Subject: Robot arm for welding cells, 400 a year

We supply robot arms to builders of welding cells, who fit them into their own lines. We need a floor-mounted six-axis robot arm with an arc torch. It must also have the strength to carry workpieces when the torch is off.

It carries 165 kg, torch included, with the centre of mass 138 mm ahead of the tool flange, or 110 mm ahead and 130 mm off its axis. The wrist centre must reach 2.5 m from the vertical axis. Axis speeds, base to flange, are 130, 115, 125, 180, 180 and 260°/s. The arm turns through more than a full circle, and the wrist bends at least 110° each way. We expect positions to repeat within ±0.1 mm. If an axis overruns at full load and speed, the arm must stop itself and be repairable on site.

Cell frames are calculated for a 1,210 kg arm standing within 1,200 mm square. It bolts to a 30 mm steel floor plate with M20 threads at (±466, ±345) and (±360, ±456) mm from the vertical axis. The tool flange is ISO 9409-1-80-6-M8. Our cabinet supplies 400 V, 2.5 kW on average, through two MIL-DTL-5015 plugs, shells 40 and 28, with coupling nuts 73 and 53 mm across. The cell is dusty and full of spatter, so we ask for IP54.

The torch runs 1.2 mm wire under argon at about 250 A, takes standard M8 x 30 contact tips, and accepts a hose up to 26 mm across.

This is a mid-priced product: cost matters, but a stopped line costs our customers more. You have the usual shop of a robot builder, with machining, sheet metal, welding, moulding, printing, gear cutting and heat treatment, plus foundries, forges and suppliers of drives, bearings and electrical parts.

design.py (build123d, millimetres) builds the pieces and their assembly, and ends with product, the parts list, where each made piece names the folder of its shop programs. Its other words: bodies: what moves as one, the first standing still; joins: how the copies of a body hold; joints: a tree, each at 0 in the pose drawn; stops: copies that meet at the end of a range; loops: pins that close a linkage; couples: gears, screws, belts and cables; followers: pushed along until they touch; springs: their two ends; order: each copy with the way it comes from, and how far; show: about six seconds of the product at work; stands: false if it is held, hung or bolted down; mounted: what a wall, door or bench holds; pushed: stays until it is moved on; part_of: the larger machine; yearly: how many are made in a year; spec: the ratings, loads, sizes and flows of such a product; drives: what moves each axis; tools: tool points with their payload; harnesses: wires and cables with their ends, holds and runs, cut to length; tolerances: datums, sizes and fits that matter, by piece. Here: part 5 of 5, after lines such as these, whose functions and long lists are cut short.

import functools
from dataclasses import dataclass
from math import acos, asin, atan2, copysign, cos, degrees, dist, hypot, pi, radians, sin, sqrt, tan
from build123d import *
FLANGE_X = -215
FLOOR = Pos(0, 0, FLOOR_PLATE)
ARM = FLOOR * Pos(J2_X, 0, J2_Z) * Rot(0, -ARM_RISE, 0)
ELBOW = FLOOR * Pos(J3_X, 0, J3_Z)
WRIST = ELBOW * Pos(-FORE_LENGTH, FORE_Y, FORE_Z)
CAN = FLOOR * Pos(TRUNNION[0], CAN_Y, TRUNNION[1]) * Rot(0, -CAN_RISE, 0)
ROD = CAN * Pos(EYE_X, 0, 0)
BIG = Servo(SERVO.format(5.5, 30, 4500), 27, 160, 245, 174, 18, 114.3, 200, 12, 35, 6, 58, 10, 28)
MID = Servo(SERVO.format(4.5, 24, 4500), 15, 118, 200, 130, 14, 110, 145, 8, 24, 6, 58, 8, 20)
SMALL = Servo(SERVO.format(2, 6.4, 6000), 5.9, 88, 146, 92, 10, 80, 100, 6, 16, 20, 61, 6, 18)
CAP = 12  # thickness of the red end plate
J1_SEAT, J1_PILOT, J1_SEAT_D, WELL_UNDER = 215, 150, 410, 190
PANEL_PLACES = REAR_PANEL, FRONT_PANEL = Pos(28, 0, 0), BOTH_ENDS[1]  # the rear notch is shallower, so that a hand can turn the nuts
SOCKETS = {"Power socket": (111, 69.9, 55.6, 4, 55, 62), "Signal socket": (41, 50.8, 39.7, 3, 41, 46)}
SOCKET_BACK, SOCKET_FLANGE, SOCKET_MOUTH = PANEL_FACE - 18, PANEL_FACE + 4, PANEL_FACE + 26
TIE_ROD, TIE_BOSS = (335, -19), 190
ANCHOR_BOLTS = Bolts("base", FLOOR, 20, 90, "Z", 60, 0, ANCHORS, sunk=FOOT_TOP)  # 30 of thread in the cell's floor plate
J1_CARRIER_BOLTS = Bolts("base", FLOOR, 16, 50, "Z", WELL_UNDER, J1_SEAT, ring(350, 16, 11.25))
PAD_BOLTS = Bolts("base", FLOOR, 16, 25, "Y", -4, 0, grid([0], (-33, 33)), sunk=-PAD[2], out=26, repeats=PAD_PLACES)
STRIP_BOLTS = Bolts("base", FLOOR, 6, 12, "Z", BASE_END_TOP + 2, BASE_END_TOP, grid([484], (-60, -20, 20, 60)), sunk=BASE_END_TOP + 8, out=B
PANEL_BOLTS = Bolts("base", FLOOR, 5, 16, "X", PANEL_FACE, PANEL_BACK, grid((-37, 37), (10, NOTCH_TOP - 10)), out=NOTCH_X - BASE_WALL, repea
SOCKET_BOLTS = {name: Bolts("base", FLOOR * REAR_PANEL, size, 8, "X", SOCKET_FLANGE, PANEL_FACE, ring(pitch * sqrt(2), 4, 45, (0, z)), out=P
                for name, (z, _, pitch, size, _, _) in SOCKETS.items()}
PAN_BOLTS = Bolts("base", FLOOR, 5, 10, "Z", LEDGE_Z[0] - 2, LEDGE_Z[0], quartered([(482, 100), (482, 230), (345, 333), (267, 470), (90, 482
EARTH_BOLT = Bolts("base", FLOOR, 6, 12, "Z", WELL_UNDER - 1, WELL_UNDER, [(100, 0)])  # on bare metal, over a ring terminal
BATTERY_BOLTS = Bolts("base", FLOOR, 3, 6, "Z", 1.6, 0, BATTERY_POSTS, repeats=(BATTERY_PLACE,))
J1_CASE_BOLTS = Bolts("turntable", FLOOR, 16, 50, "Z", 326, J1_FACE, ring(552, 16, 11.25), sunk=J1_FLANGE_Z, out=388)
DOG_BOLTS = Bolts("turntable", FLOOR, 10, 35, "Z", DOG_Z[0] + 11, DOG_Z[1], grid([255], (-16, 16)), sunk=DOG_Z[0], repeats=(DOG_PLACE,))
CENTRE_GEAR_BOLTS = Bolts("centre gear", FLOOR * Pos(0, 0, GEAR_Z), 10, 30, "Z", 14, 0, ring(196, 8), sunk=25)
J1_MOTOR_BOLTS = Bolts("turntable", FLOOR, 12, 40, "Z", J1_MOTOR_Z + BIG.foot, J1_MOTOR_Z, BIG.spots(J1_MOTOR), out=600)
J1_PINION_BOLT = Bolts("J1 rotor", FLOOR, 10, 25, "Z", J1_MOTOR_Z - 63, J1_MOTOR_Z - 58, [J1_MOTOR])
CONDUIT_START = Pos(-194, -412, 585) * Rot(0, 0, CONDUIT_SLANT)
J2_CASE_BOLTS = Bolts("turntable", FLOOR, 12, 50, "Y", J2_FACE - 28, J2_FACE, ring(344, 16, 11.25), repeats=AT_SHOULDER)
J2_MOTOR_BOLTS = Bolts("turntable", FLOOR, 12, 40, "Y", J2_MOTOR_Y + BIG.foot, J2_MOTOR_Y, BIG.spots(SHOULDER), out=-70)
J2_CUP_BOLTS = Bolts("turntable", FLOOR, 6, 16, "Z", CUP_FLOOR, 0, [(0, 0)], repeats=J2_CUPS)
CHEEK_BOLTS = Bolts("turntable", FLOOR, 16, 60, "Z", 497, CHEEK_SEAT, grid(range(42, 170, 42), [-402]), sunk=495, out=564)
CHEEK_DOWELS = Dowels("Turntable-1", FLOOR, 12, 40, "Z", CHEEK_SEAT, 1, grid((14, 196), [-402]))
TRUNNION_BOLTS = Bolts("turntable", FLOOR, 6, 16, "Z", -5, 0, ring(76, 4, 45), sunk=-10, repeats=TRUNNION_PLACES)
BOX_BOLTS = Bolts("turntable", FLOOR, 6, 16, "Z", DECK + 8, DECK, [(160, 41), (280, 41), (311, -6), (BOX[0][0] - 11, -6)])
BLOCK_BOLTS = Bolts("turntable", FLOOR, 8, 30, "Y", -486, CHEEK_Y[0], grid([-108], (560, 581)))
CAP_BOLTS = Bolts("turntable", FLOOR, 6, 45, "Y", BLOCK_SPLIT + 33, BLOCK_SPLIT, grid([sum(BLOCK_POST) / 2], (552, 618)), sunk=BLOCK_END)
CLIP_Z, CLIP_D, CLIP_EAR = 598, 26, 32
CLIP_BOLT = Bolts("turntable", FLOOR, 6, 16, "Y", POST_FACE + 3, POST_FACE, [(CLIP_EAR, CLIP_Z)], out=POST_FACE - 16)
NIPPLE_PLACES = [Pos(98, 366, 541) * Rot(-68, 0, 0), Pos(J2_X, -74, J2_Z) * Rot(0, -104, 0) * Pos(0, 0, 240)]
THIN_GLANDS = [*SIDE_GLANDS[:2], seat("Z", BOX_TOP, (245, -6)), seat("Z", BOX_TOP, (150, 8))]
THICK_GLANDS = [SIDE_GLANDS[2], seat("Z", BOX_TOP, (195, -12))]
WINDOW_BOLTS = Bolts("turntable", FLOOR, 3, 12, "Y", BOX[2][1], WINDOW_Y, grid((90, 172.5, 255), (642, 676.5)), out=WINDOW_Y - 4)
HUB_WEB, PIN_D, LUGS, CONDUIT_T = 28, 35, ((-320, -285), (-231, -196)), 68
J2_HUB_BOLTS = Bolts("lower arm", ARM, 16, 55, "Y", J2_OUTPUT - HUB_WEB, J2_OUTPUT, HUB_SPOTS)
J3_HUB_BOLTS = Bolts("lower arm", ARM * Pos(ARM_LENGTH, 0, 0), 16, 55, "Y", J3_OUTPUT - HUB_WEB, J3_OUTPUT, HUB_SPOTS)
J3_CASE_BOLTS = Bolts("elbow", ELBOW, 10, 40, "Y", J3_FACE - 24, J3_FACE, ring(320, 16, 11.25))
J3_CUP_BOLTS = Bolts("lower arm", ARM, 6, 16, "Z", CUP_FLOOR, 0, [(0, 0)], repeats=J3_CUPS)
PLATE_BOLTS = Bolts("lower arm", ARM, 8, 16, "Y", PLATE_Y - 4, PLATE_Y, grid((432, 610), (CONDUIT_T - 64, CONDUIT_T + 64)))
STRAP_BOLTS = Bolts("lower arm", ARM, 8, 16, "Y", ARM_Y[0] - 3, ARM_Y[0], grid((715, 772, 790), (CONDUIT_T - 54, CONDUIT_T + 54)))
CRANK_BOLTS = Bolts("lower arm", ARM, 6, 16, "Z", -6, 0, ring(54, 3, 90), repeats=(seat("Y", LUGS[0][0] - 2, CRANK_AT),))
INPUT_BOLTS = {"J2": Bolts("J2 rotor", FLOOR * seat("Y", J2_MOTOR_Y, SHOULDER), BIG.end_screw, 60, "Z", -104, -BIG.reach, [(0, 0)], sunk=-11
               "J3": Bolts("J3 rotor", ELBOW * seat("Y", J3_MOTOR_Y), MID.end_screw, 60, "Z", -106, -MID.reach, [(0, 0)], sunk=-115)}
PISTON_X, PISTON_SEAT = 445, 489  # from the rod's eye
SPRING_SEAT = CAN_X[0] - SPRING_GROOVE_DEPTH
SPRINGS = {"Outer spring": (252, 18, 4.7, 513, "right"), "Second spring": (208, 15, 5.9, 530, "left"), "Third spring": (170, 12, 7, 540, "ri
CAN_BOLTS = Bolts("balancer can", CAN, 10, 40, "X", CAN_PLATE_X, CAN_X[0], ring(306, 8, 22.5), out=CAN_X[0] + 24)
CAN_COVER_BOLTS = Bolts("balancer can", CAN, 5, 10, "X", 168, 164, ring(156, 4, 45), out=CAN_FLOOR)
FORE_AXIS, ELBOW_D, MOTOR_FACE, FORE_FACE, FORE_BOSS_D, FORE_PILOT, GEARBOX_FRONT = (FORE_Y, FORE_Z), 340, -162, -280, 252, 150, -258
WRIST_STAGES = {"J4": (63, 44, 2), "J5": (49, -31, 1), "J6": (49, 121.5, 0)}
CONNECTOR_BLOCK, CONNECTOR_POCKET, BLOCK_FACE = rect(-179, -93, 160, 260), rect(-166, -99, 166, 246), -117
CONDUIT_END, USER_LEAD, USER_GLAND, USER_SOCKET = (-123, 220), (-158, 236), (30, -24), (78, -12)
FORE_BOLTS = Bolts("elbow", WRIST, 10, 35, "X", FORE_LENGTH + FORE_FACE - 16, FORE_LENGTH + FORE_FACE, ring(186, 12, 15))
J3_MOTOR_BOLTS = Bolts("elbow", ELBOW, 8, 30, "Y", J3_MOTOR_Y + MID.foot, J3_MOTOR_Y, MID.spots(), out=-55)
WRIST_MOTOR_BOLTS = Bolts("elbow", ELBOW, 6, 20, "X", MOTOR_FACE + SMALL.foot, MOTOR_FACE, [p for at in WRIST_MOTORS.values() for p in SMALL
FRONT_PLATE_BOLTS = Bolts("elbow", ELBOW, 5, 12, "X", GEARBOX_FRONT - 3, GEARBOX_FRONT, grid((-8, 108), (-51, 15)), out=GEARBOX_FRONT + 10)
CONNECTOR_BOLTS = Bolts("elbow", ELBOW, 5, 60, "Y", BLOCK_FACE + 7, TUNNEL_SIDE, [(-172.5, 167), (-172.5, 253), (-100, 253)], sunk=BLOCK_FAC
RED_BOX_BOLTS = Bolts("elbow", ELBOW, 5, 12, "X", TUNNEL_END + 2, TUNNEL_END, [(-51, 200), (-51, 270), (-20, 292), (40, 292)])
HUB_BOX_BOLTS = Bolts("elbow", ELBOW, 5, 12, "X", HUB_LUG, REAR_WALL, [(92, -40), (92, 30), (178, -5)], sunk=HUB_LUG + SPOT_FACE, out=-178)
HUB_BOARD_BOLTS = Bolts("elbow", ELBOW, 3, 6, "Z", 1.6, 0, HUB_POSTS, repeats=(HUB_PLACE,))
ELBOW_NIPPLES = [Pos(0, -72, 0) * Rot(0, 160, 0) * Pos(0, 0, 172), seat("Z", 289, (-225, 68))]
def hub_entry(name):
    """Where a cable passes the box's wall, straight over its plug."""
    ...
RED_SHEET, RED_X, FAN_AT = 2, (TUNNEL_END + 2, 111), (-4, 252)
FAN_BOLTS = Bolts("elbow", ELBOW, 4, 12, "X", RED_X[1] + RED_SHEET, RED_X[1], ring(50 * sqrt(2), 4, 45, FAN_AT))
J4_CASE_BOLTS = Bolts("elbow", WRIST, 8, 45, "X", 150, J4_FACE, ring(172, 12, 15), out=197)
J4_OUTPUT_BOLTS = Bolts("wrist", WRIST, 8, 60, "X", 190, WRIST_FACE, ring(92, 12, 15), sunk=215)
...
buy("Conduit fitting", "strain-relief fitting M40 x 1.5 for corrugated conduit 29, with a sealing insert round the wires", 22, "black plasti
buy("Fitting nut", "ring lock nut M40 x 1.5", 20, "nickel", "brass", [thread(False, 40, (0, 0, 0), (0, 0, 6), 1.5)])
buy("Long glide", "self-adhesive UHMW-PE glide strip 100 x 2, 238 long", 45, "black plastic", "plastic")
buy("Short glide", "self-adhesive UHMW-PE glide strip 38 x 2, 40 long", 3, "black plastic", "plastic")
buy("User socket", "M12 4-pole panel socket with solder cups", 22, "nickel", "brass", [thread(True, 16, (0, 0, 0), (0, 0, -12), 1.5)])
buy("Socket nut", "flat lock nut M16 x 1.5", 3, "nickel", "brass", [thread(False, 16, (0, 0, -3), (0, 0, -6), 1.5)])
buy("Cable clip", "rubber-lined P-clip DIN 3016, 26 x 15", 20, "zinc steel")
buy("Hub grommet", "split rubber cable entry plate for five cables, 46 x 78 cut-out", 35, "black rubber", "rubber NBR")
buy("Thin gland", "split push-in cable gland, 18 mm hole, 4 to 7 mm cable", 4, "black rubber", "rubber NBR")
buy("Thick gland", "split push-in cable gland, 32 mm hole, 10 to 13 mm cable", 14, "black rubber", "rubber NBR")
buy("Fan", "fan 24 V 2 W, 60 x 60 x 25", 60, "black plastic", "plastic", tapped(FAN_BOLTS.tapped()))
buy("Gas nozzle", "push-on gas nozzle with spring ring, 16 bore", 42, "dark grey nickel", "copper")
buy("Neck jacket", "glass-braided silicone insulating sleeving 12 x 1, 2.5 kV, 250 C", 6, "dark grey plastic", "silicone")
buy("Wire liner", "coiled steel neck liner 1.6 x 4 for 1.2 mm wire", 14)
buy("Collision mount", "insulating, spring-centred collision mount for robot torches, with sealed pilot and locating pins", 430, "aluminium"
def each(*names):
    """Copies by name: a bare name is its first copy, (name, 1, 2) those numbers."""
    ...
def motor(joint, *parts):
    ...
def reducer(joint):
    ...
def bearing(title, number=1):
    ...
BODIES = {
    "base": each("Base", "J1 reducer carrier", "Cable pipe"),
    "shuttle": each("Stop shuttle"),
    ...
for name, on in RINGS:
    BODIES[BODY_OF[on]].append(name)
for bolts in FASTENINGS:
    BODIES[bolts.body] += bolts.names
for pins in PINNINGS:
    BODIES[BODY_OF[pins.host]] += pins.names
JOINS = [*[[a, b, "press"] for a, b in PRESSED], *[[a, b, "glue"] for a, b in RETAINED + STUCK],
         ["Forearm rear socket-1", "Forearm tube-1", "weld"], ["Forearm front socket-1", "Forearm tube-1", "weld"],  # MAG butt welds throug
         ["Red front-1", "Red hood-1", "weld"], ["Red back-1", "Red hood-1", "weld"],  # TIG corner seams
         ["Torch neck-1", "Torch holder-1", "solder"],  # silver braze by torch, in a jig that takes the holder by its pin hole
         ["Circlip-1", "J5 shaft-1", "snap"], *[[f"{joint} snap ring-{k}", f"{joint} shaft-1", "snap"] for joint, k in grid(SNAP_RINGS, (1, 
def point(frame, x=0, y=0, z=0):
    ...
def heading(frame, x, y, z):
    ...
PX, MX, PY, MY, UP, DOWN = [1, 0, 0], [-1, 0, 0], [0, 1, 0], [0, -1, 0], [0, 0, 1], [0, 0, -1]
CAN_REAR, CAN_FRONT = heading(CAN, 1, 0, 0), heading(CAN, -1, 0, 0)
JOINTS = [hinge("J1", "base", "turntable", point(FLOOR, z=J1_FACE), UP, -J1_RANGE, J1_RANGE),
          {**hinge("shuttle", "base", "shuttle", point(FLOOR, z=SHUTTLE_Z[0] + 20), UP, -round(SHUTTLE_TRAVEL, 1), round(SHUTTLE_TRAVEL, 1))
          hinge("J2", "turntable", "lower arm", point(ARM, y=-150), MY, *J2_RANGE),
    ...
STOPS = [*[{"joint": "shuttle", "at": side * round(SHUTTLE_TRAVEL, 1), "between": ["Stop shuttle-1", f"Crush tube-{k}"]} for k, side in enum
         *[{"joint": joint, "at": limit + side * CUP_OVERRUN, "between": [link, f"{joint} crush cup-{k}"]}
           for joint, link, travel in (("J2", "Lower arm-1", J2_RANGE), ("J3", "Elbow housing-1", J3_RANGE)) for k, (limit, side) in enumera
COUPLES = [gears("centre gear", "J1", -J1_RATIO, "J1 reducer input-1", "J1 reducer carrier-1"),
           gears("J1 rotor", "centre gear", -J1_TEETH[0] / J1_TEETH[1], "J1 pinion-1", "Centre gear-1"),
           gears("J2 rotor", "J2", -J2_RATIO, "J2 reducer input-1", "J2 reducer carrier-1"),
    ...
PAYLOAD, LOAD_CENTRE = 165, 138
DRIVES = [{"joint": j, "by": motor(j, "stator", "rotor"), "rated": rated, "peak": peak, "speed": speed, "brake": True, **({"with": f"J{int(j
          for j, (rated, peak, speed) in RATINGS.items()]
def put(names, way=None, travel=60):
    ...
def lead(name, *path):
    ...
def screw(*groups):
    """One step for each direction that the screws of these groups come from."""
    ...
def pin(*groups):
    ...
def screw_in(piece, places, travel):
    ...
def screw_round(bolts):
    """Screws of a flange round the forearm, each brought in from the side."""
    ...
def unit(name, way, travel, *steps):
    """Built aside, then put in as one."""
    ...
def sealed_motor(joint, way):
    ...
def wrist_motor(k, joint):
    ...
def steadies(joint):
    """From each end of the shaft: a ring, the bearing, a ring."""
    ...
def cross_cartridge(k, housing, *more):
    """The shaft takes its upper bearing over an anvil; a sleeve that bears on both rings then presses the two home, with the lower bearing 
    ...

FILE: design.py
WRIST_STEPS = [
    put("Wrist body-1"), put(bearing("J5 front bearing"), PX, 110), put(bearing("J5 neck bearing"), PX, 30),
    *unit("J5 shaft", PX, 130, put("J5 shaft-1"), *steadies("J5"), put("Circlip-1", MX, 120), put("Shim-1", MX, 120), put(bearing("J6 front bearing"), MX, 30), put("Pilot bush-1", MX, 30)),
    lead("J5 key-1", (0, 6, 0), (-34, 0, 0), (0, -90, 0)), lead("Big mitre gear-1", (-32, 0, 0), (0, -90, 0)),
    *unit("J6 shaft", PX, 1260, put("J6 shaft-1"), *steadies("J6")),
    lead("J6 key-1", (0, 5, 0), (-19, 0, 0), (0, 60, 0)), lead("Small mitre gear-1", (-19, 0, 0), (0, -80, 0)),
    *unit("J4 drive", PX, 1160, put("J4 shaft-1"), put("J4 key-1", PY, 15), put(reducer("J4"), MX, 80)), *screw(J4_OUTPUT_BOLTS),
    put("Yoke-1", MX, 150), *pin(J5_DOWEL, NOSE_DOWELS),
    *unit("J5 reducer", MY, 70, put(reducer("J5")[:2]), put(bearing("J5 slim bearing", 2), PY, 25), put(bearing("J5 slim bearing", 3), MY, 40), put("J5 reducer input-1", MY, 80),
          put("Shim-3", PY, 20), lead("J5 key-3", heading(J5_INPUT, 5, 0, 0), (0, 20, 0)), put("Big mitre gear-2", PY, 25)),
    *screw(J5_CARRIER_BOLTS), put("J5 cover-1", MY, 20), *screw(J5_COVER_BOLTS),
    *unit("nose", MX, 80, put("Nose-1"), put(bearing("J6 bearing", 6), MX), put("Nose shaft-1", MX, 80), put(bearing("J6 bearing", 7), MX),
          lead("J6 key-7", (0, 5, 0), (70, 0, 0)), put("Small mitre gear-4", PX)),
    *screw(NOSE_BOLTS), *pin(CARRIER_DOWEL), put("Hub spacer-3", MX), put("J6 key-8", PY),
    *cross_cartridge(1, "Pivot hub-1", put(bearing("Pivot bearing"), MY, 40)), *screw(PIVOT_BOLTS), *cross_cartridge(2, "Cross sleeve-1"),
    # the ram reaches the idler's pin through the gear's bore, so no press force passes through the balls
    *unit("gear lid", PY, 40, put("Gear lid-1"), *unit("idler", MY, 20, put("Idler gear-1"), put(bearing("Idler bearing"), PY, 20), put("Idler pin-1", PY, 20))), *screw(LID_BOLTS),
    put("Wrist cover-1", PY, 20), *screw(LID_COVER_BOLTS, SHORT_COVER_BOLTS),
    *unit("J6 reducer", MX, 60, put(reducer("J6")[:2]), put("Reducer cup-1", PX, 40)), *screw(J6_CARRIER_BOLTS), put("J6 reducer input-1", MX), put("Pinion washer-4", MX, 20), *screw(GENERATOR_BOLT),
    *unit("flange", MX, 20, put("Tool flange-1"), *pin(TOOL_DOWEL)), *screw(FLANGE_BOLTS),
    *unit("forearm tube", PX, 1120, put("Forearm tube-1"), put("Forearm rear socket-1", PX, 30), put("Forearm front socket-1", MX, 30), put("J4 seal-1", MX)), *screw_round(J4_CASE_BOLTS),
    put(bearing("J4 bearing"), PX, 130), put("J4 key-2", PY, 130), put("J4 gear-1", PX, 120), put(bearing("J5 rear bearing"), PX, 70),
    put("J5 key-2", PY, 70), put("J5 gear-1", PX), put("Shim-2", PX), put("J6 key-2", PY),
    *unit("J6 gear", PX, 40, put("J6 gear-1"), put(bearing("J5 slim bearing"), MX, 20)), put(bearing("J6 bearing"), PX, 20)]
BALANCER_STEPS = [
    put("Can plate-1"), put("Guide bush-1", CAN_FRONT, 80), put("Rod wiper-1", CAN_FRONT, 10),
    *unit("rod", CAN_FRONT, 260, put("Rod eye-1"), put("Eye bush-1", MY), put("Balancer rod-1", CAN_REAR, 40)),
    put(each(*SPRINGS), CAN_REAR, 240), put("Spring disc-1", CAN_REAR), put("Rod nut-1", CAN_REAR, 40),
    *unit("can", CAN_REAR, 260, put("Balancer can-1"), put("Trunnion bush-1", MY, 30), put("Trunnion bush-2", PY, 30)), *screw(CAN_BOLTS),
    put("Can cover-1", CAN_REAR, 20), *screw(CAN_COVER_BOLTS)]
ORDER = [
    put("Base-1"), put("Tie rod-1", DOWN, 220), put("Tie rod nut-1", DOWN, 200), put(each(("Crush tube", 1, 2)), UP, 70), put("Stop shuttle-1", UP, 70),
    put(each(("Side pad", 1, 2)), MY, 20), put(each(("Side pad", 3, 4)), PY, 20), put(each(("Level strip", 1, 2)), UP, 30), *screw(PAD_BOLTS, STRIP_BOLTS),
    *unit("J1", UP, 130, put(reducer("J1")), put("Stop dog-1", DOWN, 100), *screw(DOG_BOLTS),
          put("Cable pipe-1", UP, 270), put("Centre gear-1", UP), put(bearing("Centre bearing"), UP), *screw(CENTRE_GEAR_BOLTS), put("J1 O-ring-1", UP, 180),
          *unit("turntable", UP, 180, put("Turntable-1"), put("Pipe seal-1", DOWN, 170)), *screw(J1_CASE_BOLTS)),
    *screw(J1_CARRIER_BOLTS), *screw_in("J2 crush cup", J2_CUP_BOLTS.places, 10), *screw(J2_CUP_BOLTS),
    *unit("J2 reducer", MY, 80, put(reducer("J2")[:2]), put("J2 O-ring-1", PY)), *screw(J2_CASE_BOLTS),
    put("Lower arm-1", MY, 320), *screw(J2_HUB_BOLTS), *unit("J2 motor", PY, 260, *sealed_motor("J2", MY), put("J2 reducer input-1", MY), *screw(INPUT_BOLTS["J2"])), *screw(J2_MOTOR_BOLTS),
    *unit("balancer", CAN_REAR, 130, *BALANCER_STEPS), put("Crank pin-1", MY, 140), *screw(CRANK_BOLTS),
    put("Cheek-1", MY, 80), put(CHEEK_DOWELS.names, DOWN), *screw(CHEEK_BOLTS), put("Trunnion pin-1", MY, 85), put("Trunnion pin-2", PY, 85), *screw(TRUNNION_BOLTS),
    *unit("J1 motor", UP, 180, *sealed_motor("J1", DOWN), *unit("pinion", DOWN, 60, put("J1 pinion-1"), put(bearing("Pinion bearing"), UP, 115)), put("J1 washer-1", DOWN, 120), *screw(J1_PINION_BOLT)),
    *screw(J1_MOTOR_BOLTS), *screw_in("J3 crush cup", J3_CUP_BOLTS.places, 10), *screw(J3_CUP_BOLTS), put("Long glide-2", MY),
    *unit("elbow", PY, 100, put("Elbow housing-1"), *unit("J3 reducer", MY, 110, put(reducer("J3")[:2]), put("J3 O-ring-1", PY, 100)), *screw(J3_CASE_BOLTS)), *screw(J3_HUB_BOLTS),
    put(each(("Standoff", 5, 6, 7, 8)), PX, 20), put("Hub board-1", PX, 20), *screw(HUB_BOARD_BOLTS),
    # the harnesses go in with the two panels and the conduit block, while pan, boxes, plate and strap are still off
    put("Panel gasket-1", PX), put("Panel gasket-2", MX, 70),
    *unit("connector panel", PX, 90, put("Connector panel-1"), put(each(*SOCKETS), PX, 30), *screw(*SOCKET_BOLTS.values())),
    *unit("battery panel", MX, 100, put("Battery panel-1"), put("Panel knob-1", MX, 20), put(each(("Standoff", 1, 2, 3, 4)), PX, 20), put("Battery board-1", PX, 20), *screw(BATTERY_BOLTS)),
    put("Cable clip-1", PY, 700), *screw(CLIP_BOLT),
    *unit("conduit block", MY, 130, put("Conduit block-1"), put("Conduit cap-1", PY, 20), *screw(CAP_BOLTS)), *screw(BLOCK_BOLTS, PANEL_BOLTS, EARTH_BOLT), put("Box gasket-1", UP, 90),
    *unit("junction box", UP, 82, put("Junction box-1"), *[lead(name, (0, -10, 0), (0, 0, -160)) for name in each("Window gasket", "Window cover")], *screw(WINDOW_BOLTS),
          put("Conduit fitting-2", MY, 20), lead("Fitting nut-2", (0, 10, 0), (0, 0, -160))), *screw(BOX_BOLTS),
    put(each("Thick gland", ("Thin gland", 1, 2)), PY, 20), put(each(("Thick gland", 2), ("Thin gland", 3, 4)), UP, 20),
    *unit("cable plate", MY, 30, put("Cable plate-1"), put("Label plate-1", MY, 10), put("Long glide-1", PY, 10)),
    *unit("strap", MY, 60, put("Conduit strap-1"), put(each(("Short glide", 1, 2, 3)), PY)), *screw(PLATE_BOLTS, STRAP_BOLTS),
    *unit("connector block", MY, 40, put("Connector block-1"), put("Conduit fitting-1", MY, 20), put("Fitting nut-1", PY, 70)), *screw(CONNECTOR_BOLTS),
    put("Hub box-1", PX, 25), *screw(HUB_BOX_BOLTS), put("Hub grommet-1", PX, 20),
    *unit("J3 motor", PY, 300, *sealed_motor("J3", MY), put("J3 reducer input-1", MY), *screw(INPUT_BOLTS["J3"])), *screw(J3_MOTOR_BOLTS),
    put("Wave washer-1", MX, 110), put("Forearm O-ring-1", MX, 20), *unit("forearm", MX, 120, *WRIST_STEPS), *screw_round(FORE_BOLTS),
    *[step for k, joint in enumerate(WRIST_STAGES, 1) for step in wrist_motor(k, joint)], *screw(WRIST_MOTOR_BOLTS),
    *unit("front plate", MX, 30, put("Front plate-1"), put(each("User socket", ("Thin gland", 5)), MX, 20), put("Socket nut-1", PX, 20)), *screw(FRONT_PLATE_BOLTS),
    *unit("red box", PX, 110, put("Red hood-1"), put("Red front-1", MX, 20), put("Red back-1", PX, 20), put("Fan-1", DOWN, 120), *screw(FAN_BOLTS)), put(RED_BOX_BOLTS.names, PX, 210),
    *unit("pan", DOWN, 30, put("Base pan-1"), put("Breather drain-1", DOWN, 10)), *screw(PAN_BOLTS),
    *screw_in("Grease nipple", [*NIPPLE_PLACES, *ELBOW_NIPPLES], 20), *screw_in("Flush nipple", FLUSH_NIPPLES, 10), *screw_in("Grease plug", GREASE_PLUGS, 10),
    put("Torch adapter-1", MX, 30), *screw(ADAPTER_BOLTS), put("Collision mount-1", MX, 30), *screw(MOUNT_BOLTS),
    *unit("torch", MX, 30, put("Torch holder-1"), put("Torch neck-1", MX, 30), {"put": ["Neck jacket-1"], "along": "Torch neck-1"}, {"put": ["Wire liner-1"], "in_place": "threaded"},
          *[put(name, heading(TORCH_TIP, 0, 0, 1), 70) for name in each("Nozzle sleeve", "Contact tip", "Gas nozzle")], put("Liner screw-1", PY, 40)), *screw(HOLDER_BOLTS),
    put(ANCHOR_BOLTS.names, UP, 280)]


def hoisted(steps):
    """Groups are built before the step that needs them, the innermost first."""
    groups = [g for s in steps if "group" in s for g in hoisted(s["steps"])[0] + [{**s, "steps": hoisted(s["steps"])[1]}]]
    return groups, [s for s in steps if "group" not in s]


# ---------------------------------------------------------------- wiring
# Rails, all but the last from the controller cabinet through the two base sockets:
#   400 V from six servo amplifiers: J1 and J2 13 A, J3 10 A, J4 to J6 4.5 A each, on U, V, W and an earth core for each motor; the base has an earth wire of its own
#   24 V brake outputs, one for each axis, 1 A each: the brakes close when the cabinet's stop circuit drops them and the amplifiers' contactor
#   24 V auxiliary, 1 A: the fan, and the user socket with its two inputs
#   5 V, 0.13 A an encoder, each with a serial pair to its amplifier; the hub board shares it among J3 to J6, over two 0.75 mm2 cores that lose 0.1 V
#   6 V, under 1 mA, from the battery board to the signal socket's three BAT contacts, and from these to the encoders: keeps their count with the cabinet unplugged
# Every single wire that shares a bundle with the motors' is insulated for 600 V, and no plug carries both power and signals.
# The motors' cores lie loose where they twist and flex, in the base and the conduit; wherever they run in the open they have a PUR jacket.
MOTOR_WIRE = {"J1": (4, 13), "J2": (4, 13), "J3": (2.5, 10), "J4": (0.75, 4.5), "J5": (0.75, 4.5), "J6": (0.75, 4.5)}  # mm2, amps
ELBOW_AXES = ("J3", *WRIST_STAGES)
CORE_COLOURS = ("red", "black", "brown", "grey", "white", "blue", "yellow", "green", "pink", "violet", "orange", "white-blue")
FAN_WIRES, ENCODER_AMPS = [("+24V", "AWG24 flex 600 V red", 0.1), ("RETURN", "AWG24 flex 600 V blue", 0.1)], 0.13
USER_NETS = ["+24V", "IN2", "RETURN", "IN1"]
SUPPLY_WIRES = [*[(net, f"0.75 mm2 flex 600 V {colour}", len(ELBOW_AXES) * ENCODER_AMPS) for net, colour in (("+5V", "orange"), ("0V", "blue"))], ("BAT", "AWG24 flex 600 V violet", 0.001)]


def power(joint):
    return [*[(f"{joint}_{phase}", colour, MOTOR_WIRE[joint][1]) for phase, colour in zip("UVW", ("red", "white", "black"))], (f"{joint}_PE", "green-yellow", 0)]


def brake(joint):
    return [(f"{joint}_BK{pole}", colour, 1) for pole, colour in zip("PM", ("yellow", "grey"))]


def serial(*joints):
    return ["SCREEN", *[f"{joint}_{wire}" for joint in joints for wire in "AB"]]


def cores(nets, amps=0):
    """A cable's cores: the supply and its return carry amps."""
    return [(net, colour, amps if net in ("+5V", "ENC5V", "0V", "+24V", "RETURN") else 0.02) for net, colour in zip(nets, CORE_COLOURS)]


# for each of the motors' plugs: mm2 and cores
MOTOR_LEADS = {**{f"{j} power": (size, power(j) + (brake(j) if j in WRIST_STAGES else [])) for j, (size, _) in MOTOR_WIRE.items()}, **{f"{j} brake": (0.5, brake(j)) for j in ("J1", "J2", "J3")}}


def end(on, by, frame, at, out, **more):
    return {"on": on, "by": by, "at": point(frame, *at), "out": heading(frame, *out), **more}


def hold(frame, at=(0, 0, 2), along=UP, **by):
    return {**by, "at": point(frame, *at), "along": heading(frame, *along)}


def motor_plug(joint, what):
    m, case, fitting = MOTORS[joint][0], motor_place(joint, CASE), {"keyed": "by the length of its lead"}
    if m is not BIG:
        fitting["after"] = (J3_MOTOR_BOLTS if m is MID else WRIST_MOTOR_BOLTS).names[0]
    if what == "encoder":
        return end(*motor(joint, "cap"), "M12 8", motor_place(joint, END_CAP), (round(0.54 * m.side) / 2 + 4, 0, m.length + CAP + 9), PX, **fitting)
    if m is SMALL:
        return end(*motor(joint, "stator"), "M12 power 6", case, (m.side / 2 + 10, 0, m.length - 22), DOWN, **fitting)
    by, back = {"power": ("M23 6", 22), "brake": ("M12 4", 55)}[what]
    return end(*motor(joint, "stator"), by, case, (m.side / 2 + 8, 0, m.length - back), PX, **fitting)


def harness(name, ends, runs, wires=(), cables=(), holds=None, feeds=()):
    """wires: (from, to, conductors); cables: (kind, from, to, cores); each end's pins are taken in turn.
    feeds: (from, to, conductor), one wire to every pin of that end which carries its net."""
    nets = {name: [] for name in ends}

    def pin_for(at, net):
        nets[at].append(net)
        return str(len(nets[at]))

    single = [[net, f"{a}.{pin_for(a, net)}", f"{b}.{pin_for(b, net)}", size, amps] for a, b, conductors in wires for net, size, amps in conductors]
    jacketed = [{"kind": kind, "from": a, "to": b, "cores": [[net, pin_for(a, net), pin_for(b, net), colour, amps] for net, colour, amps in inside]} for kind, a, b, inside in cables]
    single += [[net, f"{a}.{pin_for(a, net)}", f"{b}.{k}", size, amps] for a, b, (net, size, amps) in feeds for k, there in enumerate(nets[b], 1) if there == net]
    return {"name": name, "after": "@conduit block", "ends": ends, "holds": holds or {}, "runs": runs, "wires": single, "cables": jacketed}


def run(start, length, finish, *points, frame=FLOOR, **dress):
    return {"via": [start, length, *[point(frame, *p) for p in points], finish], **dress}


def grip(copy, frame, at=(0, 0, 2), along=UP):
    """A hold that closes round the harness when that copy is fitted."""
    return hold(frame, at, along, by=copy, after=copy)


def strip(body, frame, at, along):
    """Where a motor lead's jacket starts."""
    return hold(frame, at, along, by="strip", body=body)


def hub_plug(ref):
    return {"board": "Hub board-1", "ref": ref, "keyed": "by the length of its lead"}


def elbow_run(length, finish, *points, **dress):
    """One of the leads that fan out behind the conduit's fitting."""
    return run("fitting", length, finish, *points, frame=ELBOW, **dress)


def box_lead(name, inside, outside):
    """From the clip through a gland of the junction box; each stretch is its length and its points."""
    if name in MOTOR_LEADS:
        within_box = [run("clip", inside[0], f"{name} strip", *inside[1:], cover="ties"), run(f"{name} strip", JACKET_IN, f"{name} gland")]
    else:
        within_box = [run("clip", inside[0], f"{name} gland", *inside[1:])]
    return [*within_box, run(f"{name} gland", outside[0], name, *outside[1:])]


def elbow_lead(name, loose, length, *points):
    """Its jacket starts inside the connector block."""
    return [elbow_run(loose, f"{name} strip"), run(f"{name} strip", length, name, *points, frame=ELBOW)]


def encoder_lead(joint, length, *points):
    """A cable from the hub board out through the box's grommet."""
    return harness(f"{joint} encoder", {"hub": hub_plug(joint), "far": motor_plug(joint, "encoder")}, [run("hub", 44, "entry"), run("entry", length, "far", *points, frame=ELBOW)],
                   cables=[(ENCODER_CABLE, "hub", "far", cores(["ENC5V", "0V", "HOLD", *serial(joint)], ENCODER_AMPS))],
                   holds={"entry": grip("Hub grommet-1", ELBOW, hub_entry(joint), PX)})

ENCODER_CABLE, TRUNK_CABLE, USER_CABLE = "6x0.14 twisted-pair screened robot cable", "5x0.14 twisted-pair screened robot cable", "4x0.25 robot cable"
GLANDS = {"J2 encoder": ("Thin gland-1", THIN_GLANDS[0]), "J2 brake": ("Thin gland-2", THIN_GLANDS[1]), "J1 encoder": ("Thin gland-3", THIN_GLANDS[2]),
          "J1 brake": ("Thin gland-4", THIN_GLANDS[3]), "J2 power": ("Thick gland-1", THICK_GLANDS[0]), "J1 power": ("Thick gland-2", THICK_GLANDS[1])}
JACKET_IN = 34
STRIPS = {**{name: strip("turntable", FLOOR * place, (0, 0, 2 - JACKET_IN), UP) for name, (_, place) in GLANDS.items() if name in MOTOR_LEADS},
          **{name: strip("elbow", ELBOW, (x, -64, z), (0, 0.8, -0.6)) for name, x, z in (("J3 power", -140, 206), ("J3 brake", -134, 196), ("J4 power", -130, 210), ("J5 power", -125, 198), ("J6 power", -120, 210))}}
UP_THE_ARM = [point(FLOOR.inverse() * ARM, x, y, CONDUIT_T) for x, y in ((405, -274), (637, -275), (736, -306))]
POWER_Z, SIGNAL_Z = (socket[0] for socket in SOCKETS.values())
HARNESSES = [
    # made whole on the bench, from the base's sockets to the motors' plugs
    harness("Main",
            {"power": end("Power socket-1", "lead", FLOOR * REAR_PANEL, (SOCKET_BACK, 0, POWER_Z - 8), MX), "signal": end("Signal socket-1", "lead", FLOOR * REAR_PANEL, (SOCKET_BACK, 0, SIGNAL_Z + 8), MX),
             "battery": {"board": "Battery board-1", "ref": "J1"},
             "earth": end(EARTH_BOLT.names[0], "ring M6", FLOOR, (*EARTH_BOLT.spots[0], WELL_UNDER), PX, row=DOWN, after=EARTH_BOLT.names[0]),
             **{f"{name} strip": start for name, start in STRIPS.items()},
             **{name: motor_plug(*name.split()) for name in (*GLANDS, *[f"{joint} power" for joint in WRIST_STAGES])},
             **{f"J3 {what}": {**motor_plug("J3", what), "exit": MX} for what in ("power", "brake")},
             "hub": hub_plug("J1"), "fan": end("Fan-1", "JST XH 2", ELBOW, (RED_X[1] - 12, FAN_AT[0] - 20, FAN_AT[1] - 30), DOWN),
             "user": end("User socket-1", "solder", ELBOW, (GEARBOX_FRONT + 9, *USER_SOCKET), PX, pitch=2.5)},
            [run("power", 135, "tie", cover="ties"), run("signal", 130, "tie", cover="ties"), run("tie", 280, "earth", (230, 0, 150)),
             run("battery", 350, "front", (-330, 0, 50), cover="sleeve"), run("front", 280, "side", (-130, -50, 160), cover="sleeve"), run("side", 400, "tie", (200, -110, 100), cover="sleeve"),
             # one loose bundle rises on J1's axis; its upright 510 twist by 365 degrees a metre, and its thickest cable bears 400
             run("tie", 825, "clip", (220, 0, 48), (80, 0, 52), (0, 0, 130), (0, 0, 420)),
             *box_lead("J2 encoder", (115, (20, -14, 640), (50, -12, 638)), (550, (-10, 160, 600), (-150, 235, 620), (-288, 229, 660))),
             *box_lead("J2 brake", (195, (45, -18, 625), (105, -26, 585)), (615, (40, 150, 556), (-150, 225, 575), (-290, 170, 610))),
             *box_lead("J2 power", (165, (35, -16, 625), (76, -27, 590)), (595, (20, 150, 550), (-150, 240, 546), (-285, 215, 575))),
             *box_lead("J1 encoder", (335, (45, 0, 650), (210, -15, 625)), (290, (225, 20, 860))),
             *box_lead("J1 brake", (205, (40, 8, 618), (115, 8, 605)), (180, (170, 15, 790))),
             *box_lead("J1 power", (260, (45, -26, 655), (160, -20, 615)), (205, (195, -12, 810))),
             run("clip", 85, "outlet"), run("outlet", 505, "block", (0, -130, 620), (-10, -230, 560), (-50, -330, 560), (-110, -378, 580), cover="conduit 29"),
             run("block", 1855, "fitting", (-300, -435, 570), (-400, -450, 680), (-325, -420, 835), (-165, -340, 970), *UP_THE_ARM,
                 (400, -360, 1300), (460, -420, 1450), (485, -280, 1585), cover="conduit 29"),
             *elbow_lead("J6 power", 65, 115, (-118, -30, 182), (-115, 0, 178)), *elbow_lead("J4 power", 65, 245, (-132, -30, 182), (-140, 10, 174), (-135, 90, 173)),
             *elbow_lead("J5 power", 70, 200, (-130, 40, 150)),
             *elbow_lead("J3 power", 67, 520, (-150, 45, 130), (-135, 60, -50), (-105, 115, -100)),
             *elbow_lead("J3 brake", 70, 465, (-140, 35, 130), (-115, 50, -40), (-85, 90, -85)),
             elbow_run(340, "fan", (-118, -50, 190), (-60, -22, 178), (60, -24, 182), cover="sleeve"),
             elbow_run(380, "hub entry", (-120, -45, 192), (-105, 45, 140), (-80, 75, 80), (-68, 110, 48), cover="shrink"), run("hub entry", 36, "hub"),
             elbow_run(515, "user gland", (-140, -80, 228), (USER_LEAD[0], BLOCK_FACE, USER_LEAD[1]), (-190, -128, 200), (-290, -75, 60), (-305, 0, -15)),
             run("user gland", 130, "user", (-205, 54, -18), frame=ELBOW)],
            [("power", "earth", [("PE", "4 mm2 green-yellow", 0)]),
             *[("power", f"{name} strip", [(net, f"{size} mm2 flex 600 V {colour}", amps) for net, colour, amps in inside]) for name, (size, inside) in MOTOR_LEADS.items()],
             ("signal", "fan", FAN_WIRES), ("signal", "hub", SUPPLY_WIRES)],
            [*[(f"{len(inside)}x{size} robot cable", f"{name} strip", name, inside) for name, (size, inside) in MOTOR_LEADS.items()],
             *[(ENCODER_CABLE, "signal", f"{joint} encoder", cores(["+5V", "0V", "BAT", *serial(joint)], ENCODER_AMPS)) for joint in ("J1", "J2")],
             *[(TRUNK_CABLE, "signal", "hub", cores(serial(*pair))) for pair in (ELBOW_AXES[:2], ELBOW_AXES[2:])], (USER_CABLE, "signal", "user", cores(USER_NETS, 0.9))],
            {"tie": hold(FLOOR, (TIE_ROD[0], 3, 60), PX, tie="Tie rod-1"),
             "front": hold(FLOOR, (-228, 0, WELL_UNDER + 2), PX, by="glue", on="Base-1"), "side": hold(FLOOR, (0, -120, WELL_UNDER - 3), PX, by="glue", on="Base-1"),
             "clip": hold(FLOOR, (0, 0, CLIP_Z), by="Cable clip-1"), "outlet": grip("Conduit fitting-2", CONDUIT_FITTINGS[1], (0, 0, 6)),
             "block": hold(FLOOR * CONDUIT_START, (0, 0, 0), PX, by="Conduit cap-1"), "fitting": grip("Conduit fitting-1", CONDUIT_FITTINGS[0], (0, 0, 6)),
             "hub entry": grip("Hub grommet-1", ELBOW, hub_entry("Trunk"), PX), "user gland": grip("Thin gland-5", FRONT_GLAND),
             **{f"{name} gland": grip(copy, FLOOR * place) for name, (copy, place) in GLANDS.items()}},
            [("battery", "signal", ("BAT", "AWG24 red", 0.001)), ("battery", "signal", ("0V", "AWG24 black", 0.001))]),
    encoder_lead("J3", 200, (-70, 148, -60), (-55, 175, -115)),
    encoder_lead("J4", 365, (-70, 160, -10), (-75, 215, 60), (-20, 238, 190)),
    encoder_lead("J5", 245, (-70, 160, 16), (-70, 210, 40), (-20, 235, 85)),
    encoder_lead("J6", 510, (-66, 115, 18), (-65, 70, 70), (20, 45, 150), (55, 30, 270), (30, 15, 330))]

product = {
    "name": "Six-axis industrial robot with arc torch",
    "yearly": 400,
    "pieces": PIECES,
    "bodies": BODIES,
    "joins": JOINS,
    "tolerances": {"together": [["Turntable", "Cheek"], ["Yoke", "Nose"]]},
    "joints": JOINTS,
    "loops": [{"between": ["balancer rod", "lower arm"], "at": point(ROD), "axis": PY}],
    "couples": COUPLES,
    "followers": [{"joint": "shuttle", "between": ["Stop shuttle-1", "Stop dog-1"], "pushed": True}],
    "stops": STOPS,
    "springs": [{"copy": name, "from": ["balancer can", point(CAN, SPRING_SEAT)], "to": ["balancer rod", point(ROD, PISTON_SEAT)]} for name in each(*SPRINGS)],
    "drives": DRIVES,
    "harnesses": HARNESSES,
    "tools": [{"on": "Tool flange-1", "at": point(WRIST, FLANGE_X), "payload_kg": PAYLOAD}],
    "order": [step for part in hoisted(ORDER) for step in part],
    "show": [{"move": {"J1": -25, "J2": 80, "J3": 55, "J4": 25, "J5": -45, "J6": -60}, "seconds": 2},
             {"move": {"J1": 25, "J4": -25, "J6": 60}, "seconds": 2.5, "steady": True},
             {"move": {"J1": 0, "J2": 0, "J3": 0, "J4": 0, "J5": 0, "J6": 0}, "seconds": 2}],
    "stands": False,
    "mounted": ["Base-1", *ANCHOR_BOLTS.names],
    "part_of": "welding cell",
    "spec": {"grams": 1210000, "volts": 400, "watts": 2500, "ip": 54, "loads": [{"on": "Tool flange-1", "newtons": 1620, "way": DOWN, "at": point(WRIST, FLANGE_X - LOAD_CENTRE)}],
             "flows": [{"of": "argon", "bar": 0.2, "in": point(WRIST * HOSE_PORT, y=4, z=-3), "out": point(WRIST * TORCH_TIP, 5.2, 0, 17)}]},
}
